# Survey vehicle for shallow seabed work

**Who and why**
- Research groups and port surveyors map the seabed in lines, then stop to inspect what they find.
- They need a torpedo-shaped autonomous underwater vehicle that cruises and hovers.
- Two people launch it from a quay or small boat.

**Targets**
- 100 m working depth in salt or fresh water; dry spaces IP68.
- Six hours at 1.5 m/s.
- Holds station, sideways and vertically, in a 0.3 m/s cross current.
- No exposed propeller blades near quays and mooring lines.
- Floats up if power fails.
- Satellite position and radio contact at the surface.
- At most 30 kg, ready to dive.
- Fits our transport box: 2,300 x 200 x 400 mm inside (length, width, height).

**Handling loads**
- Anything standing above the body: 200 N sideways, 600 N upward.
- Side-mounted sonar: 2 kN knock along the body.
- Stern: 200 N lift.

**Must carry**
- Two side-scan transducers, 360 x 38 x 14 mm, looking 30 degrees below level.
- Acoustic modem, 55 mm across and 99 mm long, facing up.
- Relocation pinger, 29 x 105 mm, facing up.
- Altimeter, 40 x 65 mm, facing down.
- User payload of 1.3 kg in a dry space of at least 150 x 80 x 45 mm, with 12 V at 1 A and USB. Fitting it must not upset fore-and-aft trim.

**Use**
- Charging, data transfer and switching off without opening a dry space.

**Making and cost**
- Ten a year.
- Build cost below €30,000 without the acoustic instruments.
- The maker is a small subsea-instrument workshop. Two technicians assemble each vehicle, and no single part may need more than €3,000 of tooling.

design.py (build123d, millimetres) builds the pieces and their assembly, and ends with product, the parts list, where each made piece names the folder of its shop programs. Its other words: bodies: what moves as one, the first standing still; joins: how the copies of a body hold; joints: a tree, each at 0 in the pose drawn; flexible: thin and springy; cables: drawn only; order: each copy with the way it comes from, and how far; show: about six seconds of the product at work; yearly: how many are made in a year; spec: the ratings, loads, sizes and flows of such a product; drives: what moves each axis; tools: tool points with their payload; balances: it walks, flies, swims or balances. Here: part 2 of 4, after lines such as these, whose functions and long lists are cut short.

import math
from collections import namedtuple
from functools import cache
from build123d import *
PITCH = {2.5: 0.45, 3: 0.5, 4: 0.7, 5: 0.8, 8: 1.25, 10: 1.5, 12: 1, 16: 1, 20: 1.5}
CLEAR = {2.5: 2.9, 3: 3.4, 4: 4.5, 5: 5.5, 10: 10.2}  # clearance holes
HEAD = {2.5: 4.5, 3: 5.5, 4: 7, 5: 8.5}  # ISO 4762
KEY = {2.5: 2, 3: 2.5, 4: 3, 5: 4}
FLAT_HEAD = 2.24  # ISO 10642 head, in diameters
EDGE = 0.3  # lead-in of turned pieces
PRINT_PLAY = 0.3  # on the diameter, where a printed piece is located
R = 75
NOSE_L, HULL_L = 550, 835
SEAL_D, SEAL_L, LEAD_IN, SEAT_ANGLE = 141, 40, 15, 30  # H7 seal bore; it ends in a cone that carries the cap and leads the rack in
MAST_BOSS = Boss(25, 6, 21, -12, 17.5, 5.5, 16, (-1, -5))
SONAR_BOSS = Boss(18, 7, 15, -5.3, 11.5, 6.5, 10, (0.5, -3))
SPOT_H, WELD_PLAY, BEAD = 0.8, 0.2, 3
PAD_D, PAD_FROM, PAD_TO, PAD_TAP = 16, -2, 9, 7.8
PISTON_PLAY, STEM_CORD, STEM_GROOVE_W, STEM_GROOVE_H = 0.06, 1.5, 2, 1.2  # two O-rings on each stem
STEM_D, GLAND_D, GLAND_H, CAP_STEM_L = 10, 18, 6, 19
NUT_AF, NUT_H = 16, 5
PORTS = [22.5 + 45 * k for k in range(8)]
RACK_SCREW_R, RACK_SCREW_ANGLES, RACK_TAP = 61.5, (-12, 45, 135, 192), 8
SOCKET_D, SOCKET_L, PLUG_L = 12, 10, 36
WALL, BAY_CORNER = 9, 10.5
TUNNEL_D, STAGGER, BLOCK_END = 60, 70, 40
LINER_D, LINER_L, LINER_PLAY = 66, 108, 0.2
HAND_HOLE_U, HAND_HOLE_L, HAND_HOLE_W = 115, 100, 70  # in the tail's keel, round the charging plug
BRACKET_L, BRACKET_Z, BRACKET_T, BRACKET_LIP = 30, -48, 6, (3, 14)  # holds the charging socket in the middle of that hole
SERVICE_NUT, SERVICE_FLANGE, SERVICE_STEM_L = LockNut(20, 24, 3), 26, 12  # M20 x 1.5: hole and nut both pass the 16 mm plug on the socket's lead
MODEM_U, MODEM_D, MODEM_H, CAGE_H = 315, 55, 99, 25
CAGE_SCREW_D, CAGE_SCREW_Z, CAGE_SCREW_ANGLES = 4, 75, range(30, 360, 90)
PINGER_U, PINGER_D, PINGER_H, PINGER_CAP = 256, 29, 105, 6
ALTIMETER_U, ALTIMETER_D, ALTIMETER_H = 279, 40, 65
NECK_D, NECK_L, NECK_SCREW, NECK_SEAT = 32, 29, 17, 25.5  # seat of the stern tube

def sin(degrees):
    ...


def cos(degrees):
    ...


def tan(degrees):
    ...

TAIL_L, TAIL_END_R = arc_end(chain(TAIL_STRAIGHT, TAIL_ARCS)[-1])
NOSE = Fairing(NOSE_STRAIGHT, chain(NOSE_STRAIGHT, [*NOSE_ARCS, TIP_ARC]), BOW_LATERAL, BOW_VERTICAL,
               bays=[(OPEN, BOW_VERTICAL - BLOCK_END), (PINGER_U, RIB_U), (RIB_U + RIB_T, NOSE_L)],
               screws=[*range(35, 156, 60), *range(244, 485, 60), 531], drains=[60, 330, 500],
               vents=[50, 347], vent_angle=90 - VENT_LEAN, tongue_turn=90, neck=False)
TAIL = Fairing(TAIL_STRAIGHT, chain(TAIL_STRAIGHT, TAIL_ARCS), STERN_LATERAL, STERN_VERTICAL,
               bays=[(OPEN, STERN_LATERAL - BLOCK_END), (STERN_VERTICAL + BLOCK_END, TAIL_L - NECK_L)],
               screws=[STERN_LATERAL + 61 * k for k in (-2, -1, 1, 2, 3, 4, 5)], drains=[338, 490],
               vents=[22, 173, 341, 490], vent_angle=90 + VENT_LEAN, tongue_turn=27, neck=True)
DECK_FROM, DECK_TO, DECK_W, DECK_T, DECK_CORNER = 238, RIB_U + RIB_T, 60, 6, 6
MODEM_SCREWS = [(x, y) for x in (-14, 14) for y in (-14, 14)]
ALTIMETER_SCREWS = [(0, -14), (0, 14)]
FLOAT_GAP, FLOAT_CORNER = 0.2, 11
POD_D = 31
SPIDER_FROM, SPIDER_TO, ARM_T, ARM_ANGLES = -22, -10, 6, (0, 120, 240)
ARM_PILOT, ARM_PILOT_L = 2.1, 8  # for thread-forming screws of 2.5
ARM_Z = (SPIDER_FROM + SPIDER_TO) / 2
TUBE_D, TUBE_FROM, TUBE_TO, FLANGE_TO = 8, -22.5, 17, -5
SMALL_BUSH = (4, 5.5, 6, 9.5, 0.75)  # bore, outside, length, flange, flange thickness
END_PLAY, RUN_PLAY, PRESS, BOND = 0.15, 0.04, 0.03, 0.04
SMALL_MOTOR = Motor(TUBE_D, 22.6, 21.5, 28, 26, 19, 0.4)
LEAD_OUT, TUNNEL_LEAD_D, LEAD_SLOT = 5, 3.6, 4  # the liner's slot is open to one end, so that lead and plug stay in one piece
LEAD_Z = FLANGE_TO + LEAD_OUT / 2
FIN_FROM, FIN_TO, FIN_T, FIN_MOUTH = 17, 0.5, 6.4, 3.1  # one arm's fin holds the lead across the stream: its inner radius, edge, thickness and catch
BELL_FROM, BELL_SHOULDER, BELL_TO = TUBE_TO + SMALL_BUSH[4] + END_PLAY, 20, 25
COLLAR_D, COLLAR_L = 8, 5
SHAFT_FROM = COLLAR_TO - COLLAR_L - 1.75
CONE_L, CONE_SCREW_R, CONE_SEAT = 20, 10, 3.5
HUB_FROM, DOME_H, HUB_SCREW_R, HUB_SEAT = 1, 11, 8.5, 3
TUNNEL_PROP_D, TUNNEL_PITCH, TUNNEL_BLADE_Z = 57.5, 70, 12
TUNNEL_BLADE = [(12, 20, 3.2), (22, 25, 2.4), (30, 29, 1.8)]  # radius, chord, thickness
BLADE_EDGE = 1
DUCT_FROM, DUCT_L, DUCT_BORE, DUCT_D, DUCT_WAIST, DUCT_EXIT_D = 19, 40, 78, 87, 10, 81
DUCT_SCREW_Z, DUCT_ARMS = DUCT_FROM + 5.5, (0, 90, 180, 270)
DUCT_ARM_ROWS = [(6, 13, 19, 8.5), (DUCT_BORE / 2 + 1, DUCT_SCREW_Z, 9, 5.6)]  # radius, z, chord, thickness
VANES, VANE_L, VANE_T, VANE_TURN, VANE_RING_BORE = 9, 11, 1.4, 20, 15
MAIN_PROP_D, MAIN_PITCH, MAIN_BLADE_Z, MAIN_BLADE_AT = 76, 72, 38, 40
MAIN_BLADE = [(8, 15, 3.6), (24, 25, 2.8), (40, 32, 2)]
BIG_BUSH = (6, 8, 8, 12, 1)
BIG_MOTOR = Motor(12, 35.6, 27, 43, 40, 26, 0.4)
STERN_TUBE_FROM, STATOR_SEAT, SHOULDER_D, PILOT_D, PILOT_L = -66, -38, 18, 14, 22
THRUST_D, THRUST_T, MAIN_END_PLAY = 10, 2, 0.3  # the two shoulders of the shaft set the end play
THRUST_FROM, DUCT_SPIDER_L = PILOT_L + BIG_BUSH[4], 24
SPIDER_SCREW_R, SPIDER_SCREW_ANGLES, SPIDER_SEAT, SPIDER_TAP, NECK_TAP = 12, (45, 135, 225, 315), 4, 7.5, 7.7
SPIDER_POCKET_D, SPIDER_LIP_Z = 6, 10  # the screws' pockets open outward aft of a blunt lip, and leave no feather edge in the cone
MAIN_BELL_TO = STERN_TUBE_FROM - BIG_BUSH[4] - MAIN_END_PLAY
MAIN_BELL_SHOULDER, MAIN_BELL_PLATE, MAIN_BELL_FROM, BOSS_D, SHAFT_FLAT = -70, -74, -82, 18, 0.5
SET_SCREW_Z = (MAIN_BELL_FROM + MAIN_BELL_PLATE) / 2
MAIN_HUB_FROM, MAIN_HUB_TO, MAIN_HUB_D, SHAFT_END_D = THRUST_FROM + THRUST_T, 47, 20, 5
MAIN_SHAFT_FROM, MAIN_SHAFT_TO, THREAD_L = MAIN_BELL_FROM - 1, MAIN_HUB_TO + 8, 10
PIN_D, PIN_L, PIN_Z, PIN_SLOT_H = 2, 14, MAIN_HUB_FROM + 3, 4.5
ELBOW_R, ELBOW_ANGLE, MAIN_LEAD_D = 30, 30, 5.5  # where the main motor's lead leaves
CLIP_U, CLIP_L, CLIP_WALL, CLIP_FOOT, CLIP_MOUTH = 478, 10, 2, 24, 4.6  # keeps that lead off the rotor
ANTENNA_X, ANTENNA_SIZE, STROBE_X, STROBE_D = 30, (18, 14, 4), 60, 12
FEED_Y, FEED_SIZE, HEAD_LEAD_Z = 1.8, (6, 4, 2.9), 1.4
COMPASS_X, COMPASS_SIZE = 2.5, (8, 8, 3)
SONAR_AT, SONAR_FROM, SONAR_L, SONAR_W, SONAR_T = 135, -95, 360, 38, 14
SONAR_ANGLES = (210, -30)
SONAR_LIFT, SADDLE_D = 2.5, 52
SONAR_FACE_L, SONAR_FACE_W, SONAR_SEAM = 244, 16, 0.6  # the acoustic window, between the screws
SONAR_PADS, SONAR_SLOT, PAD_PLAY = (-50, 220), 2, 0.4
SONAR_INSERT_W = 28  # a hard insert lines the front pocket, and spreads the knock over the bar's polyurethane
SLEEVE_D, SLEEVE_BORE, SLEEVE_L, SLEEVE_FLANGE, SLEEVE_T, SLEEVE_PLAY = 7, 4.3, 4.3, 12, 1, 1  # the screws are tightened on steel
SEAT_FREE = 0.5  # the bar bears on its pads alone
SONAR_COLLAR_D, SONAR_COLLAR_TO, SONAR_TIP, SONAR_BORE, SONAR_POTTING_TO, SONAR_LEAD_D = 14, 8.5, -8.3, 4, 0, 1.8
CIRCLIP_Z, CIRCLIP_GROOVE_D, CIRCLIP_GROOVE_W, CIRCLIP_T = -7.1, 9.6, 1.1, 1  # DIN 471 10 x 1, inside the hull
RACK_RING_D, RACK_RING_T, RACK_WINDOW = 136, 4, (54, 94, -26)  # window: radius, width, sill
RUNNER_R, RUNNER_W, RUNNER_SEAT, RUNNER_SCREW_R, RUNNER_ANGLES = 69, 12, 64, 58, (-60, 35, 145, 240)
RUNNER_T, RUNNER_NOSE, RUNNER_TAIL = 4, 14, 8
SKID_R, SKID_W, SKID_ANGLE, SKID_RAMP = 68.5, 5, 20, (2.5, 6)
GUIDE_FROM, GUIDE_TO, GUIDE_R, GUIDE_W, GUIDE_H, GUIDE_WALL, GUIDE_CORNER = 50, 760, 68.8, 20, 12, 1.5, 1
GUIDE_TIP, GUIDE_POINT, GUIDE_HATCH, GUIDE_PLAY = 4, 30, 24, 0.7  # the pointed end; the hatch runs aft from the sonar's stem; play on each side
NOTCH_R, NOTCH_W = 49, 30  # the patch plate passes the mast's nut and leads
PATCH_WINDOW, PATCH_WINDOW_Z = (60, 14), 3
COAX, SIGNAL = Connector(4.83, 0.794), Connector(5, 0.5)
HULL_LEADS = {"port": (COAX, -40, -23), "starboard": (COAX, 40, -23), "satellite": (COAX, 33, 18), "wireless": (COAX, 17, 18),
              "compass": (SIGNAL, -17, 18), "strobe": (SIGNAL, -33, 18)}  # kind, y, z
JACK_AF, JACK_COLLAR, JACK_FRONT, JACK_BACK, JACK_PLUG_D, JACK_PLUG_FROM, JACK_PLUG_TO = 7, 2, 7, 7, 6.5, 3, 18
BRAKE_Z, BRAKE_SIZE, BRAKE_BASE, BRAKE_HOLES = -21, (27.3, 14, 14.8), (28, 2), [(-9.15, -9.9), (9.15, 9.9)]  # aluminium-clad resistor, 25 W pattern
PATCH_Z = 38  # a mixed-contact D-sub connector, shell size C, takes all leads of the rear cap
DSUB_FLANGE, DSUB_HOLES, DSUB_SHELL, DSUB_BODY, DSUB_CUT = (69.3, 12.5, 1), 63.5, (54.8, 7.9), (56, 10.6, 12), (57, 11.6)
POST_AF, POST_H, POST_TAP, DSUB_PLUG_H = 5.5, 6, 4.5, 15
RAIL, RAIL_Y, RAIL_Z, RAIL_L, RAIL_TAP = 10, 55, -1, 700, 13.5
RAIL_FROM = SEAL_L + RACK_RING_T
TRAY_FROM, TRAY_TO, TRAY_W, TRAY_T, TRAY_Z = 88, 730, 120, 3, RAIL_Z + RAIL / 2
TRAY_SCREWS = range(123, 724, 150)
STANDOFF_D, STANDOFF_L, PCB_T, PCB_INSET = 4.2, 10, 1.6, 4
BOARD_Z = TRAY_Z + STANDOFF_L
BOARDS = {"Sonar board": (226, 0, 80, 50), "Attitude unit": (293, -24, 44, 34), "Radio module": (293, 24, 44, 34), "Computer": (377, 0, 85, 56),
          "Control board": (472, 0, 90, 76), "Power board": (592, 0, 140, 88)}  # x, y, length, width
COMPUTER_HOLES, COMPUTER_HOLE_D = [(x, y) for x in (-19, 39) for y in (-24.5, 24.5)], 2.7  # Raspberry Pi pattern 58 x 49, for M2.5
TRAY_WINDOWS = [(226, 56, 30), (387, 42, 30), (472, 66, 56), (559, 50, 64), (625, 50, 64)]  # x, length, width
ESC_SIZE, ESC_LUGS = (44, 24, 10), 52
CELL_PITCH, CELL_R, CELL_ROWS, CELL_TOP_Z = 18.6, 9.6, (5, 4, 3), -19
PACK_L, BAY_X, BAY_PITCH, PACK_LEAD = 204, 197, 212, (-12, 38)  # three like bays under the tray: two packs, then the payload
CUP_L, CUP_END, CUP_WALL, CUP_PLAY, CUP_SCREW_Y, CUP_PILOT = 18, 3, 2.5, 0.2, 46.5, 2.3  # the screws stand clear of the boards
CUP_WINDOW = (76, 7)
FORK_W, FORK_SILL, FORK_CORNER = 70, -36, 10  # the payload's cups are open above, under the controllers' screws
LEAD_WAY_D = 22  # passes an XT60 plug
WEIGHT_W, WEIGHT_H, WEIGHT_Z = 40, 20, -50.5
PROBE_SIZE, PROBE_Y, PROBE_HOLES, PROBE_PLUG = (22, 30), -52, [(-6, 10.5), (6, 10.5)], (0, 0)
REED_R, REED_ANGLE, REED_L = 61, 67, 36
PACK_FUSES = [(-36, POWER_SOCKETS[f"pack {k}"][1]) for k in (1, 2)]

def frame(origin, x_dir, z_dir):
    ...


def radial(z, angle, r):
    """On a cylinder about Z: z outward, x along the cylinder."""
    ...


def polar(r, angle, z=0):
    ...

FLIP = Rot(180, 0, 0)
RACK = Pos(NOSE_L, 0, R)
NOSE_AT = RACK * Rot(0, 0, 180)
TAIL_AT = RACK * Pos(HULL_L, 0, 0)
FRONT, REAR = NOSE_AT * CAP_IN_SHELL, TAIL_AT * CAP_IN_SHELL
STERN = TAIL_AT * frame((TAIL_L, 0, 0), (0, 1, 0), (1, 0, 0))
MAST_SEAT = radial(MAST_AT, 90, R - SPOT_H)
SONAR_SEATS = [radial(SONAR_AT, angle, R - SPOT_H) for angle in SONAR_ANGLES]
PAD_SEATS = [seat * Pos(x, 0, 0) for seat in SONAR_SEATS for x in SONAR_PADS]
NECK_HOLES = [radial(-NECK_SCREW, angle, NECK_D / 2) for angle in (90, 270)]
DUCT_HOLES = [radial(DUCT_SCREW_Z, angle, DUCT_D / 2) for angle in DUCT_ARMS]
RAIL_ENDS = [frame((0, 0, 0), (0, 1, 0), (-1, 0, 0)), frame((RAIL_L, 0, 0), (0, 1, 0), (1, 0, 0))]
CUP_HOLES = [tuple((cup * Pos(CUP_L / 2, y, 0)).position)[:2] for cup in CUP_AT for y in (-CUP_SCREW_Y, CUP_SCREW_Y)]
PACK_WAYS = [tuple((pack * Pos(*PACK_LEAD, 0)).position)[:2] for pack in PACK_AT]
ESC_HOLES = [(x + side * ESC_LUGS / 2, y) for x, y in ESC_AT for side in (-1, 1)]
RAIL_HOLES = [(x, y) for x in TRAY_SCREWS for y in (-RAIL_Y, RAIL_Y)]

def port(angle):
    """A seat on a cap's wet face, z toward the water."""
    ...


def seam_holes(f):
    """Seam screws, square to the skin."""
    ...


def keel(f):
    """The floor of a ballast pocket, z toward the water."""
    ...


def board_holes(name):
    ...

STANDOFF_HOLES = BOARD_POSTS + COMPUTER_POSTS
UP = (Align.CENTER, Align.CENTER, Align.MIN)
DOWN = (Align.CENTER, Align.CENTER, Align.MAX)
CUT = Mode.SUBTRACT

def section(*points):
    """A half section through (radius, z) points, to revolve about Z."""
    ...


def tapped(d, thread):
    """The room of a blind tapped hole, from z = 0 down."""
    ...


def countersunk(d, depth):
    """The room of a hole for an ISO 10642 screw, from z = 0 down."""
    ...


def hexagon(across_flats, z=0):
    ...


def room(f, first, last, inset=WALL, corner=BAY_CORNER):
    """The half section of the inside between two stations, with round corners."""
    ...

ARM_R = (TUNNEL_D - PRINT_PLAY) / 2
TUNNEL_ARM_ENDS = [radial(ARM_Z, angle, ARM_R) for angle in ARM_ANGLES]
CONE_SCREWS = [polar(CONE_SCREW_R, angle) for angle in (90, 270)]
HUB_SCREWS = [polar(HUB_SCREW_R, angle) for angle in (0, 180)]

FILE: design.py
def make_tunnel_spider():
    length = SPIDER_TO - SPIDER_FROM
    with BuildPart() as spider:
        with BuildSketch(*[Plane(radial(ARM_Z, angle, 0)) for angle in ARM_ANGLES]):
            Ellipse(length / 2 - 0.25, ARM_T / 2)
        extrude(amount=TUNNEL_D)
        with BuildSketch(Plane(radial(0, 0, FIN_FROM))):
            with Locations((ARM_Z, 0)):
                RectangleRounded(FIN_TO - ARM_Z, FIN_T, 1.2, align=(Align.MIN, Align.CENTER))
            with Locations((LEAD_Z, 0)):
                Circle(TUNNEL_LEAD_D / 2 + 0.05, mode=CUT)
                Rectangle(FIN_T, FIN_MOUTH, align=(Align.MIN, Align.CENTER), mode=CUT)
        extrude(amount=TUNNEL_D)
        with Locations((0, 0, ARM_Z)):
            Cylinder(ARM_R, LINER_L, rotation=(0, 0, 60), mode=Mode.INTERSECT)
            Cylinder(POD_D / 2, length, rotation=(0, 0, 60))
        Hole((TUBE_D + PRINT_PLAY) / 2)
        with Locations(*CONE_SCREWS):
            Hole(CLEAR[2.5] / 2)
        with Locations(*TUNNEL_ARM_ENDS):
            Cylinder(ARM_PILOT / 2, ARM_PILOT_L, align=DOWN, mode=CUT)
    return spider.part


def bearing_tube_side(end, flange):
    """One end of the bearing tube, from its tip to the flange's rim."""
    r, way = (TUBE_D - BOND) / 2, math.copysign(1, end)
    return [(r - EDGE, end), (r, end - way * EDGE), (r, flange), (POD_D / 2 - EDGE, flange), (POD_D / 2, flange - way * EDGE)]


def make_bearing_tube():
    with BuildPart() as tube:
        revolve(section((0, TUBE_FROM), *bearing_tube_side(TUBE_FROM, SPIDER_TO), *bearing_tube_side(TUBE_TO, FLANGE_TO)[::-1], (0, TUBE_TO)), Axis.Z)
        Hole(SMALL_BUSH[1] / 2)
        with Locations(*CONE_SCREWS):
            Hole(2.5 / 2)
    return tube.part


def tunnel_bell_outline():
    spigot, rim = (SMALL_MOTOR.ring_bore - BOND) / 2, SMALL_MOTOR.ring_d / 2
    return [(spigot - EDGE, BELL_FROM), (spigot, BELL_FROM + EDGE), (spigot, BELL_SHOULDER), (rim, BELL_SHOULDER), (rim, BELL_TO)]


def make_tunnel_bell():
    with BuildPart() as bell:
        revolve(section((0, BELL_FROM), *tunnel_bell_outline(), (0, BELL_TO)), Axis.Z)
        Hole(SMALL_BUSH[0] / 2)
        with Locations(*HUB_SCREWS):
            Hole(2.5 / 2)
    return bell.part


def make_tunnel_shaft():
    """Its seat in the bell is knurled."""
    run, seat = (SMALL_BUSH[0] - RUN_PLAY) / 2, (SMALL_BUSH[0] + PRESS) / 2
    with BuildPart() as shaft:
        revolve(section((0, SHAFT_FROM), (run - EDGE, SHAFT_FROM), (run, SHAFT_FROM + EDGE), (run, BELL_FROM), (seat, BELL_FROM),
                        (seat, BELL_TO - EDGE), (seat - EDGE, BELL_TO), (0, BELL_TO)), Axis.Z)
    return shaft.part


def blade_corner(radius, chord, pitch):
    """Where a section's chord ends, across and along the axis: it lies on a right-handed helix."""
    rise = math.degrees(math.atan2(pitch, 2 * math.pi * radius))
    return chord / 2 * cos(rise), chord / 2 * sin(rise)


def blade(rows, pitch, z, diameter):
    """A blade along +X, of lens sections that work alike both ways, with its tip cut to the tunnel or duct."""
    with BuildPart() as one:
        for radius, chord, thickness in rows:
            a, b = blade_corner(radius, chord, pitch)
            half = thickness / 2 * chord / (2 * a)
            land = BLADE_EDGE / 2 * chord / (2 * a)
            with BuildSketch(Plane(origin=(radius, 0, z), x_dir=(0, 1, 0), z_dir=(1, 0, 0))):
                with BuildLine():
                    ThreePointArc((-a, -b - land), (0, -half), (a, b - land))
                    Line((a, b - land), (a, b + land))
                    ThreePointArc((a, b + land), (0, half), (-a, -b + land))
                    Line((-a, -b + land), (-a, -b - land))
                make_face()
        loft()
        Cylinder(diameter / 2, 200, rotation=(0, 0, 180), mode=Mode.INTERSECT)
    return one.part


def dome(radius, z, height):
    with BuildSketch(Plane.XZ) as sketch:
        with Locations((0, z)):
            Ellipse(radius, abs(height))
            Rectangle(radius, abs(height), align=(Align.MIN, Align.MIN if height > 0 else Align.MAX), mode=Mode.INTERSECT)
    return sketch.sketch


def make_tunnel_propeller():
    bore = (SMALL_MOTOR.ring_d + PRINT_PLAY) / 2
    with BuildPart() as propeller:
        revolve(dome(bore + 1.6, BELL_TO, DOME_H), Axis.Z)
        with Locations((0, 0, HUB_FROM)):
            Cylinder(bore + 1.6, BELL_TO - HUB_FROM, align=UP)
        with PolarLocations(0, 3, 60):
            add(blade(TUNNEL_BLADE, TUNNEL_PITCH, TUNNEL_BLADE_Z, TUNNEL_PROP_D))
        with Locations((0, 0, BELL_TO)):
            Cylinder(bore, BELL_TO, align=DOWN, mode=CUT)
        with Locations(*[at * Pos(0, 0, BELL_TO + DOME_H) for at in HUB_SCREWS]):
            CounterBoreHole(CLEAR[2.5] / 2, 2.5, DOME_H - HUB_SEAT, DOME_H + 1)
    return propeller.part


def make_motor_cone():
    with BuildPart() as cone:
        revolve(dome(POD_D / 2, SPIDER_FROM, -CONE_L), Axis.Z)
        with Locations((0, 0, SPIDER_FROM)):
            Cylinder(6, SPIDER_FROM - SHAFT_FROM + 1.5, align=DOWN, mode=CUT)
        with Locations(*[at * Pos(0, 0, SPIDER_FROM - CONE_L) * FLIP for at in CONE_SCREWS]):
            CounterBoreHole(CLEAR[2.5] / 2, 2.5, CONE_L - CONE_SEAT, CONE_L + 1)
    return cone.part


# ================================================================ main thruster
STERN_TUBE_R = (NECK_D - 0.1) / 2


def stern_tube_motor_end():
    r = (BIG_MOTOR.bore - BOND) / 2
    return [(r - EDGE, STERN_TUBE_FROM), (r, STERN_TUBE_FROM + EDGE), (r, STATOR_SEAT), (SHOULDER_D / 2, STATOR_SEAT), (SHOULDER_D / 2, -NECK_L),
            (STERN_TUBE_R - 0.5, -NECK_L), (STERN_TUBE_R, 0.5 - NECK_L)]


def stern_tube_aft_end():
    return [(PILOT_D / 2 - 0.5, PILOT_L), (PILOT_D / 2, PILOT_L - 0.5), (PILOT_D / 2, 0), (STERN_TUBE_R - 0.5, 0), (STERN_TUBE_R, -0.5)]


SPIDER_SCREWS = [polar(SPIDER_SCREW_R, angle) for angle in SPIDER_SCREW_ANGLES]


def make_stern_tube():
    with BuildPart() as tube:
        revolve(section((0, STERN_TUBE_FROM), *stern_tube_motor_end(), *stern_tube_aft_end()[::-1], (0, PILOT_L)), Axis.Z)
        Hole(BIG_BUSH[1] / 2)
        with Locations(*SPIDER_SCREWS):
            add(tapped(3, SPIDER_TAP), mode=CUT)
        with Locations(*NECK_HOLES):
            add(tapped(4, NECK_TAP), mode=CUT)
    return tube.part


def main_bell_spigot_end():
    spigot, rim = (BIG_MOTOR.ring_bore - BOND) / 2, BIG_MOTOR.ring_d / 2
    return [(spigot - EDGE, MAIN_BELL_TO), (spigot, MAIN_BELL_TO - EDGE), (spigot, MAIN_BELL_SHOULDER), (rim, MAIN_BELL_SHOULDER)]


def main_bell_boss_end():
    rim = BIG_MOTOR.ring_d / 2
    return [(BOSS_D / 2 - 0.5, MAIN_BELL_FROM), (BOSS_D / 2, MAIN_BELL_FROM + 0.5), (BOSS_D / 2, MAIN_BELL_PLATE), (rim - 0.5, MAIN_BELL_PLATE), (rim, MAIN_BELL_PLATE + 0.5)]


BELL_VENTS, BELL_VENT_D = [polar(14, angle, MAIN_BELL_TO) for angle in range(0, 360, 60)], 6  # cooling water
SET_SCREW_HOLE = radial(SET_SCREW_Z, 90, BOSS_D / 2)


def make_main_bell():
    with BuildPart() as bell:
        revolve(section((0, MAIN_BELL_FROM), *main_bell_boss_end(), *main_bell_spigot_end()[::-1], (0, MAIN_BELL_TO)), Axis.Z)
        with Locations((0, 0, MAIN_BELL_TO)):
            Hole(SHAFT_END_D / 2)
        with Locations(*BELL_VENTS):
            Hole(BELL_VENT_D / 2)
        with Locations(SET_SCREW_HOLE):
            Cylinder(2, BOSS_D / 2, align=DOWN, mode=CUT)
    return bell.part


MAIN_SHAFT_R, SHAFT_END_R = (BIG_BUSH[0] - RUN_PLAY) / 2, (SHAFT_END_D - RUN_PLAY) / 2
FLAT_L = 5


def main_shaft_end(tip, shoulder):
    """The seat of the bell, or of thrust washer, propeller and nut."""
    r = SHAFT_END_R
    return [(r - 0.6, tip), (r, tip + math.copysign(0.6, shoulder - tip)), (r, shoulder), (MAIN_SHAFT_R, shoulder)]


def make_main_shaft():
    with BuildPart() as shaft:
        revolve(section((0, MAIN_SHAFT_FROM), *main_shaft_end(MAIN_SHAFT_FROM, MAIN_BELL_TO), *main_shaft_end(MAIN_SHAFT_TO, THRUST_FROM)[::-1], (0, MAIN_SHAFT_TO)), Axis.Z)
        with Locations(radial(SET_SCREW_Z, 90, SHAFT_END_R - SHAFT_FLAT)):
            Box(FLAT_L, 10, 2, align=UP, mode=CUT)
        with Locations(radial(PIN_Z, 90, 0)):
            Cylinder(PIN_D / 2, 10, mode=CUT)
    return shaft.part


def make_thrust_washer():
    """Its ground face runs on the bush's flange, and covers the middle of the slot in the hub."""
    with BuildPart() as washer:
        Cylinder(THRUST_D / 2, THRUST_T, align=UP)
        Hole(SHAFT_END_D / 2)
    return washer.part


def main_blade():
    return blade(MAIN_BLADE, MAIN_PITCH, MAIN_BLADE_Z, MAIN_PROP_D)


def main_hub():
    with BuildPart() as hub:
        revolve(section((0, MAIN_HUB_FROM), (MAIN_HUB_D / 2, MAIN_HUB_FROM), (MAIN_HUB_D / 2, MAIN_HUB_TO - 2), (MAIN_HUB_D / 2 - 2, MAIN_HUB_TO), (0, MAIN_HUB_TO)), Axis.Z)
        with BuildSketch(Plane.XY.offset(MAIN_HUB_FROM)):
            SlotCenterToCenter(PIN_L, PIN_D + 0.2, rotation=90)
        extrude(amount=PIN_SLOT_H, mode=CUT)
        fillet(hub.edges().filter_by_position(Axis.Z, MAIN_HUB_FROM + PIN_SLOT_H - 0.1, MAIN_HUB_FROM + PIN_SLOT_H + 0.1), 0.5)
    return hub.part


def make_main_propeller():
    with BuildPart() as propeller:
        add(main_hub())
        with PolarLocations(0, 4, MAIN_BLADE_AT):
            add(main_blade())
        Hole(SHAFT_END_D / 2)
    return propeller.part


DUCT_ARM_R = (DUCT_BORE - PRINT_PLAY) / 2
DUCT_ARM_ENDS = [radial(DUCT_SCREW_Z, angle, DUCT_ARM_R) for angle in DUCT_ARMS]


def make_duct_spider():
    with BuildPart() as arm:
        for radius, z, chord, thickness in DUCT_ARM_ROWS:
            with BuildSketch(Plane(radial(z, 0, radius))):
                Ellipse(chord / 2, thickness / 2)
        loft()
        Cylinder(DUCT_ARM_R, 200, rotation=(0, 0, 180), mode=Mode.INTERSECT)
    with BuildPart() as spider:
        Cone(TAIL_END_R, MAIN_HUB_D / 2, DUCT_SPIDER_L, align=UP, rotation=(0, 0, 22))
        with Locations(*[Rot(0, 0, angle) for angle in DUCT_ARMS]):
            add(arm.part)
        Hole((PILOT_D + PRINT_PLAY) / 2)
        with Locations(*[at * Pos(0, 0, DUCT_SPIDER_L) for at in SPIDER_SCREWS]):
            CounterBoreHole(CLEAR[3] / 2, SPIDER_POCKET_D / 2, DUCT_SPIDER_L - SPIDER_SEAT, DUCT_SPIDER_L + 1)
        with BuildSketch(Plane.XY.offset(SPIDER_LIP_Z)):
            with PolarLocations(SPIDER_SCREW_R, len(SPIDER_SCREW_ANGLES), SPIDER_SCREW_ANGLES[0]):
                Rectangle(TAIL_END_R - SPIDER_SCREW_R, SPIDER_POCKET_D, align=(Align.MIN, Align.CENTER))
        extrude(amount=DUCT_SPIDER_L - SPIDER_LIP_Z, mode=CUT)
        with Locations(*DUCT_ARM_ENDS):
            Cylinder(ARM_PILOT / 2, ARM_PILOT_L, align=DOWN, mode=CUT)
    return spider.part


DUCT_LIP = (DUCT_D - DUCT_BORE) / 4


def duct_section():
    inner, outer, lip = DUCT_BORE / 2, DUCT_D / 2, DUCT_FROM + DUCT_LIP
    with BuildSketch(Plane.XZ) as sketch:
        with BuildLine():
            ThreePointArc((inner, lip), (inner + DUCT_LIP, DUCT_FROM), (outer, lip))
            Line((outer, lip), (outer, DUCT_FROM + DUCT_WAIST))
            TangentArc((outer, DUCT_FROM + DUCT_WAIST), (DUCT_EXIT_D / 2, DUCT_FROM + DUCT_L), tangent=(0, 1))
            Polyline((DUCT_EXIT_D / 2, DUCT_FROM + DUCT_L), (inner, DUCT_FROM + DUCT_L), (inner, lip))
        make_face()
    return sketch.sketch


def make_duct():
    end, root = DUCT_FROM + DUCT_L, MAIN_HUB_D / 2 - 1
    chord = VANE_L - VANE_T - 0.4
    with BuildPart() as duct:
        revolve(duct_section(), Axis.Z)
        with Locations((0, 0, end)):
            add(sleeve(MAIN_HUB_D, VANE_RING_BORE, VANE_L, DOWN))
        with BuildLine(mode=Mode.PRIVATE) as camber:  # its nose meets the swirl, and its tail lies along the axis
            TangentArc((chord / 2, 0), (-chord / 2, -chord * tan(VANE_TURN / 2)), tangent=(-1, 0))
        with BuildSketch(*[Plane(radial(end - VANE_L / 2, 360 * k / VANES, root)) for k in range(VANES)]):
            SlotArc(camber.wire(), VANE_T)
        extrude(amount=DUCT_BORE / 2 + 0.5 - root)
        with Locations(*DUCT_HOLES):
            add(countersunk(2.5, 6), mode=CUT)
    return duct.part


def make_lead_clip():
    """A post in the lower tail shell, with an eye that the main motor's lead snaps into from above."""
    eye, y, z = MAIN_LEAD_D / 2 + CLIP_WALL, ELBOW_R * cos(ELBOW_ANGLE), ELBOW_R * sin(ELBOW_ANGLE)
    with BuildPart() as clip:
        with BuildSketch(Plane.YZ.offset(CLIP_U)):
            Polygon((y - eye, z), (y - CLIP_FOOT / 2, -R), (y + CLIP_FOOT / 2, -R), (y + eye, z), align=None)
            with Locations((y, z)):
                Circle(eye)
                Circle(MAIN_LEAD_D / 2, mode=CUT)
                Rectangle(CLIP_MOUTH, 2 * eye, align=(Align.CENTER, Align.MIN), mode=CUT)
        extrude(amount=CLIP_L)
        revolve(room(TAIL, *TAIL.bays[1], WALL + FLOAT_GAP, 0), Axis.X, mode=Mode.INTERSECT)
    return clip.part


# ================================================================ rack
RING_RAIL_HOLES = [Pos(x, RAIL_Z, 0) * FLIP for x in (-RAIL_Y, RAIL_Y)]
PROBE_TAPS = [(Pos(x, y + PROBE_Y, RACK_RING_T), 3) for x, y in PROBE_HOLES]
DSUB_POSTS = [(side * DSUB_HOLES / 2, 0) for side in (-1, 1)]
RING_TAPS = [*PROBE_TAPS, (polar(REED_R, REED_ANGLE, RACK_RING_T), 8)]
BRAKE_TAPS = [(Pos(x, y + BRAKE_Z, RACK_RING_T), 3) for x, y in BRAKE_HOLES]
PATCH_TAPS = (PROBE_TAPS + BRAKE_TAPS + [(Pos(x, PATCH_Z, RACK_RING_T), 3) for x, _ in DSUB_POSTS]
              + [(polar(RUNNER_SCREW_R, angle, RACK_RING_T), 3) for angle in RUNNER_ANGLES])

JACK_TAPS = [(Pos(-y, z, RACK_RING_T), kind) for kind, y, z in HULL_LEADS.values()]


def rack_ring_blank():
    radius, width, sill = RACK_WINDOW
    with BuildSketch() as window:
        Circle(radius)
        with Locations((0, sill)):
            Rectangle(width, 2 * radius, align=(Align.CENTER, Align.MIN), mode=Mode.INTERSECT)
        fillet(window.vertices(), 4)
    with BuildSketch() as sketch:
        Circle(RACK_RING_D / 2)
        add(window.sketch, mode=CUT)
        with Locations(*[polar(RACK_SCREW_R, angle) for angle in RACK_SCREW_ANGLES]):
            Circle(CLEAR[4] / 2, mode=CUT)
    return sketch.sketch


def patch_plate_blank():
    with BuildSketch() as sketch:
        Circle(RACK_RING_D / 2)
        with Locations((0, NOTCH_R + NOTCH_W / 2)):
            RectangleRounded(NOTCH_W, NOTCH_W, 2, mode=CUT)
        with Locations(*[Rot(0, 0, angle) * Pos(GUIDE_R - GUIDE_H - 2 * GUIDE_PLAY, 0, 0) for angle in SONAR_ANGLES]):
            RectangleRounded(2 * GUIDE_H, GUIDE_W + 2 * GUIDE_PLAY, 2, align=(Align.MIN, Align.CENTER), mode=CUT)
        with Locations(*[Rot(0, 0, angle) * Pos(RUNNER_SEAT - PRINT_PLAY, 0, 0) for angle in RUNNER_ANGLES]):
            RectangleRounded(RUNNER_W, RUNNER_W + 2 * PRINT_PLAY, 0.5, align=(Align.MIN, Align.CENTER), mode=CUT)
        with Locations((0, PATCH_Z)):
            RectangleRounded(*DSUB_CUT, 2, mode=CUT)
        with Locations((0, PATCH_WINDOW_Z)):
            RectangleRounded(*PATCH_WINDOW, 4, mode=CUT)
    return sketch.sketch


def rack_end(blank, taps):
    with BuildPart() as plate:
        extrude(blank, RACK_RING_T)
        with Locations(*RING_RAIL_HOLES):
            add(countersunk(4, RACK_RING_T), mode=CUT)
        for at, d in taps:
            with Locations(at):
                Hole(d / 2)
    return plate.part


def make_rack_ring():
    return rack_end(rack_ring_blank(), RING_TAPS)


def make_patch_plate():
    return rack_end(patch_plate_blank(), PATCH_TAPS + [(at, kind.d) for at, kind in JACK_TAPS])


def make_rack_runner():
    """It lies in a notch of the patch plate, with its long ramp toward the way in."""
    heel, back = 2 * RUNNER_SCREW_R - RUNNER_SEAT + 2, RUNNER_SEAT - 2
    with BuildPart() as runner:
        extrude(section((heel, 0), (RUNNER_SEAT, 0), (RUNNER_SEAT, RUNNER_TAIL), (RUNNER_R - 2, RUNNER_TAIL), (RUNNER_R + 0.5, RACK_RING_T), (RUNNER_R + 0.5, -RUNNER_T),
                        (RUNNER_SEAT + 1, -RUNNER_NOSE), (back, -RUNNER_NOSE), (back, -RUNNER_T), (heel, -RUNNER_T)), RUNNER_W / 2, both=True)
        Cylinder(RUNNER_R, 3 * RUNNER_NOSE, rotation=(0, 0, 180), mode=Mode.INTERSECT)
        with Locations((RUNNER_SCREW_R, 0, 0)):
            Hole(CLEAR[3] / 2, RUNNER_T)
    return runner.part


def make_rack_rail():
    with BuildPart() as rail:
        Box(RAIL_L, RAIL, RAIL, align=(Align.MIN, Align.CENTER, Align.CENTER))
        with Locations(*RAIL_ENDS):
            add(tapped(4, RAIL_TAP), mode=CUT)
        with Locations(*[(x - RAIL_FROM, 0, 0) for x in TRAY_SCREWS]):
            Hole(3 / 2)
    return rail.part


def tray_blank():
    with BuildSketch() as sketch:
        with Locations((TRAY_FROM, 0)):
            RectangleRounded(TRAY_TO - TRAY_FROM, TRAY_W, 4, align=(Align.MIN, Align.CENTER))
        with Locations(*RAIL_HOLES, *CUP_HOLES):
            Circle(CLEAR[3] / 2, mode=CUT)
        with Locations(*PACK_WAYS):
            Circle(LEAD_WAY_D / 2, mode=CUT)
        for x, length, width in TRAY_WINDOWS:
            with Locations((x, 0)):
                RectangleRounded(length, width, 6, mode=CUT)
    return sketch.sketch


def make_tray():
    with BuildPart() as tray:
        extrude(tray_blank(), TRAY_T)
        with Locations(*STANDOFF_HOLES):
            Hole(STANDOFF_D / 2)
        with Locations(*ESC_HOLES):
            Hole(3 / 2)
    return tray.part


CELLS = [((k - (count - 1) / 2) * CELL_PITCH, CELL_TOP_Z - row * CELL_PITCH * sin(60)) for row, count in enumerate(CELL_ROWS) for k in range(count)]


def pack_outline(radius, x=0):
    """The outline round a pack's cells, at a distance from their centres."""
    with BuildSketch(Plane.YZ.offset(x)) as sketch:
        Polygon(CELLS[0], CELLS[-CELL_ROWS[-1]], CELLS[-1], CELLS[CELL_ROWS[0] - 1], align=None)
        offset(amount=radius)
    return sketch.sketch


def cup_blank():
    """What hangs under the tray at each end of a bay."""
    outside, (rise, run) = CELL_R + CUP_PLAY + CUP_WALL, SKID_RAMP
    with BuildPart() as cup:
        extrude(pack_outline(outside), CUP_L, dir=(1, 0, 0))
        with Locations((0, 0, CELL_TOP_Z)):
            Box(CUP_L, 2 * (outside - CELLS[0][0]), TRAY_Z - CELL_TOP_Z, align=(Align.MIN, Align.CENTER, Align.MIN))
        with BuildSketch(*[Plane.XY.rotated((side * SKID_ANGLE - 90, 0, 0)) for side in (-1, 1)]):
            Polygon((0, SKID_R - rise - 1), (CUP_L, SKID_R - rise - 1), (CUP_L, SKID_R - rise), (CUP_L - run, SKID_R), (run, SKID_R), (0, SKID_R - rise), align=None)
        extrude(amount=SKID_W / 2, both=True)
        with Locations(*[(CUP_L / 2, y, TRAY_Z) for y in (-CUP_SCREW_Y, CUP_SCREW_Y)]):
            Hole(CUP_PILOT / 2, 8)
    return cup.part


def make_battery_cup():
    with BuildPart() as cup:
        add(cup_blank())
        extrude(pack_outline(CELL_R + CUP_PLAY, CUP_END), CUP_L, dir=(1, 0, 0), mode=CUT)
        extrude(pack_outline(2), CUP_L, dir=(1, 0, 0), mode=CUT)
        with BuildSketch(Plane.YZ):
            with Locations((0, (TRAY_Z + CELL_TOP_Z + CELL_R) / 2)):
                SlotOverall(*CUP_WINDOW)
        extrude(amount=CUP_L, mode=CUT)
    return cup.part


def make_weight_cup():
    with BuildPart() as cup:
        add(cup_blank())
        with Locations((CUP_END, 0, WEIGHT_Z)):
            Box(CUP_L, WEIGHT_W + 2 * CUP_PLAY, WEIGHT_H + 2 * CUP_PLAY, align=(Align.MIN, Align.CENTER, Align.CENTER), mode=CUT)
        with BuildSketch(Plane.YZ):
            with Locations((0, TRAY_Z)):
                RectangleRounded(FORK_W, 2 * (TRAY_Z - FORK_SILL), FORK_CORNER)
        extrude(amount=CUP_L, mode=CUT)
    return cup.part


def make_trim_weight():
    with BuildPart() as weight:
        Box(PACK_L, WEIGHT_W, WEIGHT_H)
    return weight.part


def bare_board(length, width, holes, hole_d=3.2):
    with BuildPart() as board:
        with BuildSketch():
            Rectangle(length, width)
            with Locations(*holes):
                Circle(hole_d / 2, mode=CUT)
        extrude(amount=PCB_T)
    return board.part


def make_power_board():
    with BuildPart() as board:
        add(bare_board(*BOARDS["Power board"][2:], board_holes("Power board")))
        with Locations(*PACK_FUSES):
            Hole(1.2)  # pegs of the fuse holders
    return board.part


def make_control_board():
    return bare_board(*BOARDS["Control board"][2:], board_holes("Control board"))


def make_leak_probe():
    return bare_board(*PROBE_SIZE, PROBE_HOLES)


# ================================================================ bought parts
@cache
def countersunk_screw(d, length):
    """ISO 10642."""
    rim = FLAT_HEAD * d / 2
    with BuildPart() as screw:
        revolve(section((0, 0), (0, -length), (0.4 * d, -length), (d / 2, 0.1 * d - length), (d / 2, d / 2 - rim), (rim, 0)), Axis.Z)
        extrude(hexagon(0.63 * d), -0.44 * d, mode=CUT)
    return screw.part


@cache
def cap_screw(d, length):
    """ISO 4762."""
    with BuildPart() as screw:
        Cylinder(HEAD[d] / 2, d, align=UP)
        chamfer(screw.edges().group_by(Axis.Z)[-1], 0.1 * d)
        Cylinder(d / 2, length, align=DOWN)
        extrude(hexagon(KEY[d], d), -0.55 * d, mode=CUT)
    return screw.part


def make_sonar_screw():
    """ISO 7380 M4 x 12."""
    with BuildPart() as screw:
        with BuildSketch(Plane.XZ):
            with BuildLine():
                Polyline((1.55, 2.2), (0, 2.2), (0, -12), (1.55, -12), (2, -11.52), (2, 0), (3.8, 0), (3.8, 0.33))
                RadiusArc((1.55, 2.2), (3.8, 0.33), 4.4)
            make_face()
        revolve(axis=Axis.Z)
        extrude(hexagon(2.5, 2.2), -1.3, mode=CUT)
    return screw.part


@cache
def pan_screw(d, length):
    """ISO 7045, and the pan-head tapping screw."""
    with BuildPart() as screw:
        Cylinder(0.93 * d, 0.8 * d, align=UP)
        fillet(screw.edges().group_by(Axis.Z)[-1], 0.4 * d)
        Cylinder(d / 2, length, align=DOWN)
        with Locations((0, 0, 0.8 * d)):
            for turn in (0, 90):
                Box(d, 0.2 * d, d, rotation=(0, 0, turn), mode=CUT)
    return screw.part


@cache
def set_screw(d, length):
    """ISO 4026."""
    with BuildPart() as screw:
        Cylinder(d / 2, length, align=DOWN)
        chamfer(screw.edges().group_by(Axis.Z)[0], 0.12 * d)
        extrude(hexagon(d / 2), -0.39 * length, mode=CUT)
    return screw.part


@cache
def sleeve(outside, bore, length, align):
    """A heat-set insert, a clinch standoff or an anode."""
    with BuildPart() as part:
        Cylinder(outside / 2, length, align=align)
        Hole(bore / 2)
    return part.part


@cache
def o_ring(bore, cord):
    with BuildPart() as ring:
        Torus((bore + cord) / 2, cord / 2)
    return ring.part


@cache
def flanged_bush(bore, outside, length, flange, thickness):
    with BuildPart() as bush:
        Cylinder(outside / 2, length - thickness, align=DOWN)
        chamfer(bush.edges().group_by(Axis.Z)[0], EDGE)
        Cylinder(flange / 2, thickness, align=UP)
        Hole(bore / 2)
    return bush.part


def make_gland_nut():
    """ISO 4035 M10."""
    with BuildPart() as nut:
        Cylinder(NUT_AF * 0.58, NUT_H, align=UP)
        chamfer(nut.edges().filter_by(GeomType.CIRCLE), NUT_AF * 0.08)
        extrude(hexagon(NUT_AF), NUT_H, mode=Mode.INTERSECT)
        Hole(STEM_D / 2)
    return nut.part


def lock_nut(size):
    with BuildPart() as nut:
        extrude(hexagon(size.af), size.h)
        Cone(0.48 * size.af + size.h / tan(30), 0.48 * size.af, size.h, align=UP, mode=Mode.INTERSECT)
        Hole(size.d / 2)
    return nut.part


def make_sonar_circlip():
    """DIN 471 10 x 1, with its gap toward -y."""
    inner, lug, back, wide, gap, hole = CIRCLIP_GROOVE_D / 2, 3.3, 1.8, 3, 2.4, 1.5
    across = (gap + wide) / 2
    with BuildPart() as ring:
        with BuildSketch():
            with Locations((0, 0.2 * back)):
                Circle(inner + 0.8 * back)
            with Locations((-across, -0.6 * inner), (across, -0.6 * inner)):
                Rectangle(wide, inner + lug, align=(Align.CENTER, Align.MAX))
            Circle(inner + lug, mode=Mode.INTERSECT)
            Circle(inner, mode=CUT)
            Rectangle(gap, inner + 2 * lug, align=(Align.CENTER, Align.MAX), mode=CUT)
            with Locations(*[(x, -math.sqrt((inner + lug - hole) ** 2 - across**2)) for x in (-across, across)]):
                Circle(hole / 2, mode=CUT)
        extrude(amount=CIRCLIP_T)
    return ring.part


def make_propeller_nut():
    """ISO 7040 M5."""
    with BuildPart() as nut:
        extrude(hexagon(8), 4.7)
        Cylinder(3.75, 6.2, align=UP)
        chamfer(nut.edges().group_by(Axis.Z)[-1], 0.5)
        Hole(SHAFT_END_D / 2)
    return nut.part


def make_drive_pin():
    with BuildPart() as pin:
        Cylinder(PIN_D / 2, PIN_L, align=UP)
        chamfer(pin.edges().filter_by(GeomType.CIRCLE), 0.2)
    return pin.part


def make_shaft_collar():
    with BuildPart() as collar:
        Cylinder(COLLAR_D / 2, COLLAR_L)
        Hole(SMALL_BUSH[0] / 2)
        with Locations(radial(0, 0, 0)):
            Cylinder(2.5 / 2, COLLAR_D, align=UP, mode=CUT)
    return collar.part


def stator(motor, reach):
    """Nine potted teeth, standing on z = 0, with the lead's outlet along +x."""
    with BuildPart() as core:
        Cylinder(motor.stator_d / 2, motor.stator_l, align=UP)
        fillet(core.edges().group_by(Axis.Z)[-1], 1.5)
        with PolarLocations(motor.stator_d / 2, 9, 20):
            Box(motor.stator_d / 5, 1.2, motor.stator_l, align=UP, mode=CUT)
        Box(reach, LEAD_OUT + 1, LEAD_OUT, align=(Align.MIN, Align.CENTER, Align.MIN))
        Hole(motor.bore / 2)
    return core.part


def magnet_ring(motor):
    """Twelve coated magnets in a steel ring, from its seat on the bell down."""
    with BuildPart() as ring:
        with Locations((0, 0, -3)):
            Cylinder(motor.ring_bore / 2, motor.ring_l - 4, align=DOWN)
        Hole(motor.stator_d / 2 + motor.gap)
        with PolarLocations(motor.ring_bore / 2, 12, 15):
            Box(6, 1.2, 3 * motor.ring_l, mode=CUT)
        add(sleeve(motor.ring_d, motor.ring_bore, motor.ring_l, DOWN))
    return ring.part


def make_tunnel_stator():
    return stator(SMALL_MOTOR, SMALL_MOTOR.ring_d / 2)


def make_tunnel_magnet_ring():
    return magnet_ring(SMALL_MOTOR)


def make_main_stator():
    return stator(BIG_MOTOR, ELBOW_R + 3)


def make_main_magnet_ring():
    return magnet_ring(BIG_MOTOR)


def gland_body():
    """What all bulkhead fittings share: an M10 stem and a sealing face."""
    with BuildPart() as body:
        Cylinder(GLAND_D / 2, GLAND_H, align=UP)
        with Locations((0, 0, 1.5)):
            with GridLocations(NUT_AF + 4, 1, 2, 1):
                Box(4, GLAND_D, GLAND_H, align=UP, mode=CUT)  # spanner flats
        Cylinder(STEM_D / 2, CAP_STEM_L, align=DOWN)
    return body.part


def make_blank():
    return gland_body()


def make_bulkhead_socket():
    with BuildPart() as socket:
        add(gland_body())
        Cylinder(SOCKET_D / 2, GLAND_H + SOCKET_L, align=UP)
    return socket.part


def make_service_socket():
    with BuildPart() as socket:
        Cylinder(SERVICE_FLANGE / 2, GLAND_H, align=UP)
        extrude(hexagon(SERVICE_NUT.af), GLAND_H, mode=Mode.INTERSECT)
        Cylinder(SERVICE_NUT.d / 2, SERVICE_STEM_L, align=DOWN)
        Cylinder(SOCKET_D / 2, GLAND_H + SOCKET_L, align=UP)
    return socket.part


def make_cable_plug():
    with BuildPart() as plug:
        revolve(section((0, GLAND_H + SOCKET_L), (SOCKET_D / 2, GLAND_H + SOCKET_L), (SOCKET_D / 2, GLAND_H + 2), (8, GLAND_H + 2), (8, 22), (6, 22), (4, PLUG_L), (0, PLUG_L)), Axis.Z)
        with PolarLocations(8.4, 10):
            Cylinder(1.2, PLUG_L, align=UP, mode=CUT)  # finger flutes of the locking sleeve
    return plug.part


def make_dummy_plug():
    with BuildPart() as plug:
        add(make_cable_plug())
        split(bisect_by=Plane.XY.offset(25), keep=Keep.BOTTOM)
    return plug.part


def make_depth_sensor():
    with BuildPart() as sensor:
        add(gland_body())
        Cylinder(7, 14, align=UP)
        with Locations((0, 0, 14)):
            Hole(2, 3)
    return sensor.part


def make_vacuum_port():
    with BuildPart() as vent:
        add(gland_body())
        Cylinder(5, 9, align=UP)
        extrude(hexagon(14, 9), 8)
        with Locations(Pos(0, 0, -CAP_STEM_L) * FLIP):
            Hole(2.5, CAP_STEM_L)
    return vent.part


def make_relief_valve():
    with BuildPart() as valve:
        add(gland_body())
        Cylinder(7.5, 18, align=UP)
        chamfer(valve.edges().group_by(Axis.Z)[-1], 1)
        with Locations(*[radial(12, angle, 7.5) for angle in range(0, 360, 90)]):
            Cylinder(1.5, 2, align=DOWN, mode=CUT)  # outlets
        with Locations(Pos(0, 0, -CAP_STEM_L) * FLIP):
            Hole(2.5, CAP_STEM_L)
    return valve.part


def d_shell(z, over=0):
    with BuildSketch(Plane.XY.offset(z)) as sketch:
        Trapezoid(DSUB_SHELL[0] + 2 * over, DSUB_SHELL[1] + 2 * over, 80)
        fillet(sketch.vertices(), 2.4 + over)
    return sketch.sketch


def d_flange(z):
    with BuildSketch(Plane.XY.offset(z)) as sketch:
        RectangleRounded(*DSUB_FLANGE[:2], 1)
        with Locations(*DSUB_POSTS):
            Circle(1.6, mode=CUT)
    return sketch.sketch


DSUB_FACE = DSUB_FLANGE[2] + POST_H


def make_patch_socket():
    with BuildPart() as socket:
        with BuildSketch():
            RectangleRounded(*DSUB_BODY[:2], 2)
        extrude(amount=-DSUB_BODY[2])
        extrude(d_flange(0), DSUB_FLANGE[2])
        extrude(d_shell(DSUB_FLANGE[2]), POST_H - 0.2)
    return socket.part


def make_patch_plug():
    with BuildPart() as plug:
        extrude(d_shell(DSUB_FACE, 0.6), 0.5 - POST_H)
        extrude(d_shell(DSUB_FACE, 0.1), -POST_H, mode=CUT)
        extrude(d_flange(DSUB_FACE), DSUB_FLANGE[2])
        with BuildSketch(Plane.XY.offset(DSUB_FACE)):
            RectangleRounded(*DSUB_BODY[:2], 2)
        extrude(amount=DSUB_PLUG_H - DSUB_FACE)  # potted back
    return plug.part


def make_jack_post():
    undercut = 1.5 * PITCH[3]
    with BuildPart() as post:
        Cylinder(0.59 * POST_AF, POST_H, align=UP)
        chamfer(post.edges().filter_by(GeomType.CIRCLE), 0.08 * POST_AF)
        with BuildSketch():
            RegularPolygon(POST_AF / 2, 6, major_radius=False, rotation=30)
        extrude(amount=POST_H, mode=Mode.INTERSECT)
        with Locations((0, 0, POST_H)):
            Cylinder(3 / 2, POST_TAP, align=DOWN, mode=CUT)
        Cylinder(3 / 2 - 0.65 * PITCH[3], undercut, align=DOWN)
        with Locations((0, 0, -undercut)):
            Cylinder(3 / 2, POST_H - undercut, align=DOWN)
        chamfer(post.edges().group_by(Axis.Z)[0], 0.6 * PITCH[3])
    return post.part


def jack(kind):
    """A bulkhead socket, screwed into the patch plate at z = 0."""
    with BuildPart() as socket:
        extrude(hexagon(JACK_AF), JACK_COLLAR)
        Cylinder(kind.d / 2, JACK_FRONT, align=UP)
        Cylinder(kind.d / 2, JACK_BACK, align=DOWN)
    return socket.part


def jack_plug(kind):
    r, waist = JACK_PLUG_D / 2, JACK_FRONT + 3
    with BuildPart() as plug:
        revolve(section((0, JACK_FRONT), (kind.d / 2, JACK_FRONT), (kind.d / 2, JACK_PLUG_FROM), (r, JACK_PLUG_FROM), (r, waist), (r - 0.7, waist),
                        (r - 1.5, JACK_PLUG_TO), (0, JACK_PLUG_TO)), Axis.Z)
    return plug.part


def make_brake_resistor():
    """Its two-core lead leaves the end at +x."""
    with BuildPart() as resistor:
        with BuildSketch():
            RectangleRounded(BRAKE_SIZE[0], BRAKE_BASE[0], 2)
            with Locations(*BRAKE_HOLES):
                Circle(1.6, mode=CUT)
        extrude(amount=BRAKE_BASE[1])
        Box(*BRAKE_SIZE, align=UP)
        chamfer(resistor.edges().group_by(Axis.Z)[-1].filter_by(Axis.X), 3)
    return resistor.part


SENSOR_TAP = 12


def make_modem():
    wall, sill = 4.5, MODEM_H - CAGE_H
    with BuildPart() as modem:
        Cylinder(MODEM_D / 2, MODEM_H, align=UP)
        with Locations((0, 0, MODEM_H)):
            Hole(MODEM_D / 2 - wall, CAGE_H - 3)
        rim = modem.edges().group_by(Axis.Z)[-1].sort_by(SortBy.RADIUS)
        fillet(rim[-1], 3)
        with BuildSketch(Plane.XZ.offset(0), Plane.YZ):
            with Locations((0, sill + CAGE_H / 2)):
                RectangleRounded(26, CAGE_H - 11, 4)  # windows of the guard cage
        extrude(amount=MODEM_D, both=True, mode=CUT)
        Cylinder(15, MODEM_H - 8, align=UP)
        revolve(dome(15, MODEM_H - 8, 5), Axis.Z)  # potted transducer
        for angle in CAGE_SCREW_ANGLES:  # heads of the cage's screws
            at = radial(CAGE_SCREW_Z, angle, MODEM_D / 2)
            add(at * sleeve(CAGE_SCREW_D + 1, CAGE_SCREW_D, 1, DOWN), mode=CUT)
            extrude(at * hexagon(CAGE_SCREW_D / 2), -1.5, mode=CUT)
        with Locations(*[Pos(x, y, 0) * FLIP for x, y in MODEM_SCREWS]):
            Hole(2, SENSOR_TAP)
    return modem.part


def make_pinger():
    with BuildPart() as pinger:
        Cylinder(PINGER_D / 2, PINGER_H, align=UP)
        fillet(pinger.edges().group_by(Axis.Z)[-1], 1.5)
        with Locations((0, 0, PINGER_H)):
            Hole(2, 0.5)  # water switch
        with Locations((0, 0, PINGER_H - PINGER_CAP)):
            Torus(PINGER_D / 2, 0.3, mode=CUT)  # seam of its cap
        with Locations(FLIP):
            Hole(2, SENSOR_TAP)
    return pinger.part


def make_altimeter():
    with BuildPart() as altimeter:
        Cylinder(ALTIMETER_D / 2, ALTIMETER_H, align=DOWN)
        fillet(altimeter.edges().group_by(Axis.Z)[0], 2)
        with Locations(*ALTIMETER_SCREWS):
            Hole(2, SENSOR_TAP)
    return altimeter.part


def oblong(x, slot, width, z):
    with BuildSketch(Plane.XY.offset(z)) as sketch:
        with Locations((x, 0)):
            SlotCenterToCenter(slot, width) if slot else Circle(width / 2)
    return sketch.sketch


def sonar_insert_blank():
    """From the front pad to the bar's round end."""
    end = SONAR_FROM + SONAR_W / 2
    return oblong((end + SONAR_PADS[0]) / 2, SONAR_PADS[0] - end, SONAR_INSERT_W, PAD_TO)


def make_sonar_insert():
    x, seat = SONAR_PADS[0], PAD_D + PAD_PLAY
    with BuildPart() as insert:
        extrude(sonar_insert_blank(), SONAR_LIFT - PAD_TO)
        with Locations((x, 0, 0)):
            Hole(seat / 2)
        loft([oblong(x, 0, seat + 2 * BEAD, SONAR_LIFT), oblong(x, 0, seat, SONAR_LIFT + BEAD)], mode=CUT)  # clears the weld
    return insert.part


def make_sonar_bar():
    with BuildPart() as bar:
        with BuildSketch(Plane.XY.offset(SONAR_LIFT)):
            with Locations((SONAR_FROM + SONAR_L / 2, 0)):
                SlotOverall(SONAR_L, SONAR_W)
        extrude(amount=SONAR_T)
        chamfer(bar.edges().group_by(Axis.Z)[-1], 6)
        fillet(bar.edges().group_by(Axis.Z)[-1], 4)
        with BuildSketch(Plane.XY.offset(SONAR_LIFT + SONAR_T)):
            with Locations((sum(SONAR_PADS) / 2, 0)):
                RectangleRounded(SONAR_FACE_L + 2 * SONAR_SEAM, SONAR_FACE_W + 2 * SONAR_SEAM, 2 + SONAR_SEAM)
                RectangleRounded(SONAR_FACE_L, SONAR_FACE_W, 2, mode=CUT)
        extrude(amount=-SONAR_SEAM, mode=CUT)
        Cylinder(SONAR_BOSS.d / 2 + BEAD, SONAR_COLLAR_TO + SEAT_FREE, align=UP, mode=CUT)
        seat = PAD_D + PAD_PLAY
        for x, slot in zip(SONAR_PADS, (0, SONAR_SLOT)):
            extrude(oblong(x, slot, seat, PAD_TO), -SONAR_T, mode=CUT)
            loft([oblong(x, slot, seat + 2 * BEAD, SONAR_LIFT), oblong(x, slot, seat, SONAR_LIFT + BEAD)], mode=CUT)  # clears the weld
            extrude(oblong(x, slot, SLEEVE_D + SLEEVE_PLAY, PAD_TO), SONAR_T, mode=CUT)
            extrude(oblong(x, slot, SLEEVE_FLANGE + SLEEVE_PLAY, PAD_TO + SLEEVE_L), SONAR_T, mode=CUT)
        extrude(sonar_insert_blank(), -SONAR_T, mode=CUT)
    return bar.part


def make_antenna():
    """The patch, and under it the feed that both leads leave."""
    with BuildPart() as antenna:
        Box(*ANTENNA_SIZE, align=UP)
        chamfer(antenna.edges().filter_by(Axis.Z), 1.5)
        with Locations((0, FEED_Y, 0)):
            Box(*FEED_SIZE, align=DOWN)
    return antenna.part


def make_strobe():
    with BuildPart() as strobe:
        Cylinder(STROBE_D / 2, 2, align=UP)
        revolve(dome(3, 2, 4), Axis.Z)
    return strobe.part


def make_compass():
    with BuildPart() as compass:
        Box(*COMPASS_SIZE, align=UP)
    return compass.part


def make_reed_switch():
    with BuildPart() as reed:
        Cylinder(4, RACK_RING_T, align=DOWN)
        extrude(hexagon(10), 3)
        Cylinder(4, REED_L, align=UP)
    return reed.part


def make_battery_pack():
    with BuildPart() as pack:
        extrude(pack_outline(CELL_R - 2), PACK_L / 2, dir=(1, 0, 0), both=True)
        with BuildSketch(Plane.YZ):
            with Locations(*CELLS):
                Circle(CELL_R)
        extrude(amount=PACK_L / 2, both=True)
    return pack.part


def make_cable_bush():
    """A nylon snap bush; z = 0 is the tray's underside."""
    r, bore, barb = LEAD_WAY_D / 2 - 0.05, LEAD_WAY_D / 2 - 1.2, 0.5
    with BuildPart() as bush:
        revolve(section((bore, -3), (r - 0.3, -3), (r + barb, -0.1), (r, -0.1), (r, TRAY_T), (r + 1.5, TRAY_T), (r + 1.5, TRAY_T + 1.5), (bore, TRAY_T + 1.5)), Axis.Z)
        with Locations(*[Rot(0, 0, turn) * Pos(0, 0, TRAY_T) for turn in (0, 90)]):
            Box(2 * LEAD_WAY_D, 1.5, 2 * TRAY_T, align=DOWN, mode=CUT)  # four spring fingers
    return bush.part


def make_speed_controller():
    with BuildPart() as esc:
        with BuildSketch():
            RectangleRounded(ESC_LUGS + 8, ESC_SIZE[1], 3)
            with GridLocations(ESC_LUGS, 1, 2, 1):
                Circle(CLEAR[3] / 2, mode=CUT)
        extrude(amount=2)  # heat spreader
        Box(*ESC_SIZE, align=UP)
    return esc.part


# Chips and sockets on the bought boards: x, y, length, width, height
MODULE_PARTS = {
    "Sonar board": {"port": (-24, -14, 8, 10, 8), "starboard": (-24, 14, 8, 10, 8), "usb": (30, 0, 8, 12, 8), "shield": (3, 0, 32, 36, 5)},
    "Attitude unit": {"usb": (14, 0, 8, 10, 6), "compass": (-17, 0, 5, 10, 6), "sensor": (-3, 0, 18, 20, 10)},
    "Radio module": {"usb": (0, -9, 10, 6, 6), "satellite": (17, -4, 4, 4, 5), "wireless": (17, 4, 4, 4, 5), "shield": (-2, 4, 20, 14, 3)},
    "Computer": {"sonar": (-35, -6, 12, 10, 10), "attitude": (-35, -19, 12, 10, 10), "radio": (-35, 19, 12, 10, 10), "payload": (-35, 6, 12, 10, 10),
                 "ethernet": (26, 13, 16, 14, 13), "control": (26, -16, 14, 6, 8), "heat sink": (2, 8, 24, 28, 12), "disk": (2, -17, 30, 16, 4)},
}


def module(name):
    with BuildPart() as board:
        add(bare_board(*BOARDS[name][2:], board_holes(name), COMPUTER_HOLE_D if name == "Computer" else 3.2))
        for x, y, *size in MODULE_PARTS[name].values():
            with Locations((x, y, PCB_T)):
                Box(*size, align=UP)
    return board.part


# ================================================================ where the copies stand
TUNNEL_NAMES = ["bow lateral", "bow vertical", "stern lateral", "stern vertical"]
FAIRINGS = [(NOSE_AT, NOSE), (TAIL_AT, TAIL)]
TUNNELS = [at * tunnel for at, f in FAIRINGS for tunnel in (frame((f.lateral, 0, 0), (0, 0, -1), (0, 1, 0)), frame((f.vertical, 0, 0), (0, 1, 0), (0, 0, 1)))]
KEELS = [at * keel(f) for at, f in FAIRINGS]
SERVICE = TAIL_AT * Pos(HAND_HOLE_U, 0, BRACKET_Z) * FLIP
LEAD_SIDE = TAIL_AT * Rot(ELBOW_ANGLE - 90, 0, 0)  # z toward the main motor's lead
CAPS = [FRONT, REAR]
MAST = FRONT * MAST_SEAT
SONARS = [FRONT * seat for seat in SONAR_SEATS]
DECK = NOSE_AT * Pos(0, 0, -DECK_T)
RACK_ENDS = [FRONT * Pos(0, 0, SEAL_L), REAR * Pos(0, 0, HULL_L - RAIL_FROM - RAIL_L - RACK_RING_T)]
PROBES = [ring * Pos(0, PROBE_Y, RACK_RING_T) for ring in RACK_ENDS]
REED = RACK_ENDS[0] * RING_TAPS[-1][0]
PATCH = RACK_ENDS[1] * Pos(0, PATCH_Z, 0) * FLIP
JACKS = {name: RACK_ENDS[1] * Pos(-y, z, 0) * FLIP for name, (_, y, z) in HULL_LEADS.items()}
COAX_JACKS, SIGNAL_JACKS = [[at for name, at in JACKS.items() if HULL_LEADS[name][0] == kind] for kind in (COAX, SIGNAL)]
BRAKE = RACK_ENDS[1] * Pos(0, BRAKE_Z, RACK_RING_T)
BOARD_AT = {name: RACK * Pos(x, y, BOARD_Z) for name, (x, y, *_) in BOARDS.items()}
MAIN_STATOR = STERN * Pos(0, 0, STATOR_SEAT) * Rot(0, 0, ELBOW_ANGLE) * FLIP

# Ports of the caps
LEADS = {"bow lateral": (FRONT, 0), "bow vertical": (FRONT, 3), "modem": (FRONT, 4), "altimeter": (FRONT, 7),
         "stern lateral": (REAR, 7), "stern vertical": (REAR, 5), "main": (REAR, 4), "charger": (REAR, 6)}
SOCKETS = {name: cap * port(PORTS[k]) for name, (cap, k) in LEADS.items()}
DEPTH_SENSOR, VACUUM_PORT = [cap * port(PORTS[2]) for cap in CAPS]
RELIEF_VALVE = REAR * port(PORTS[1])
BLANKS = [FRONT * port(PORTS[k]) for k in (1, 5, 6)] + [REAR * port(PORTS[k]) for k in (0, 3)]
CAP_SEATS = [cap * port(angle) for cap in CAPS for angle in PORTS]

SEAM = [at * hole for at, f in FAIRINGS for hole in seam_holes(f)]
AT = {
    "Sonar boss": SONARS,
    "Sonar pad": [FRONT * seat for seat in PAD_SEATS],
    "Sonar O-ring": [at * Pos(0, 0, z + STEM_GROOVE_W / 2) for at in SONARS for z in SONAR_BOSS.grooves],
    "Sonar circlip": [at * Pos(0, 0, CIRCLIP_Z) * Rot(0, 0, 90) for at in SONARS],
    "Sonar sleeve": [FRONT * seat * Pos(0, 0, PAD_TO) for seat in PAD_SEATS],
    "Sonar screw": [FRONT * seat * Pos(0, 0, PAD_TO + SLEEVE_L + SLEEVE_T) for seat in PAD_SEATS],
    "Guide rail": [FRONT * radial(0, angle, GUIDE_R) * FLIP for angle in SONAR_ANGLES],
    "Mast O-ring": [MAST * Pos(0, 0, z + STEM_GROOVE_W / 2) for z in MAST_BOSS.grooves],
    "Mast nut": [MAST * Pos(0, 0, MAST_BOSS.foot) * FLIP],
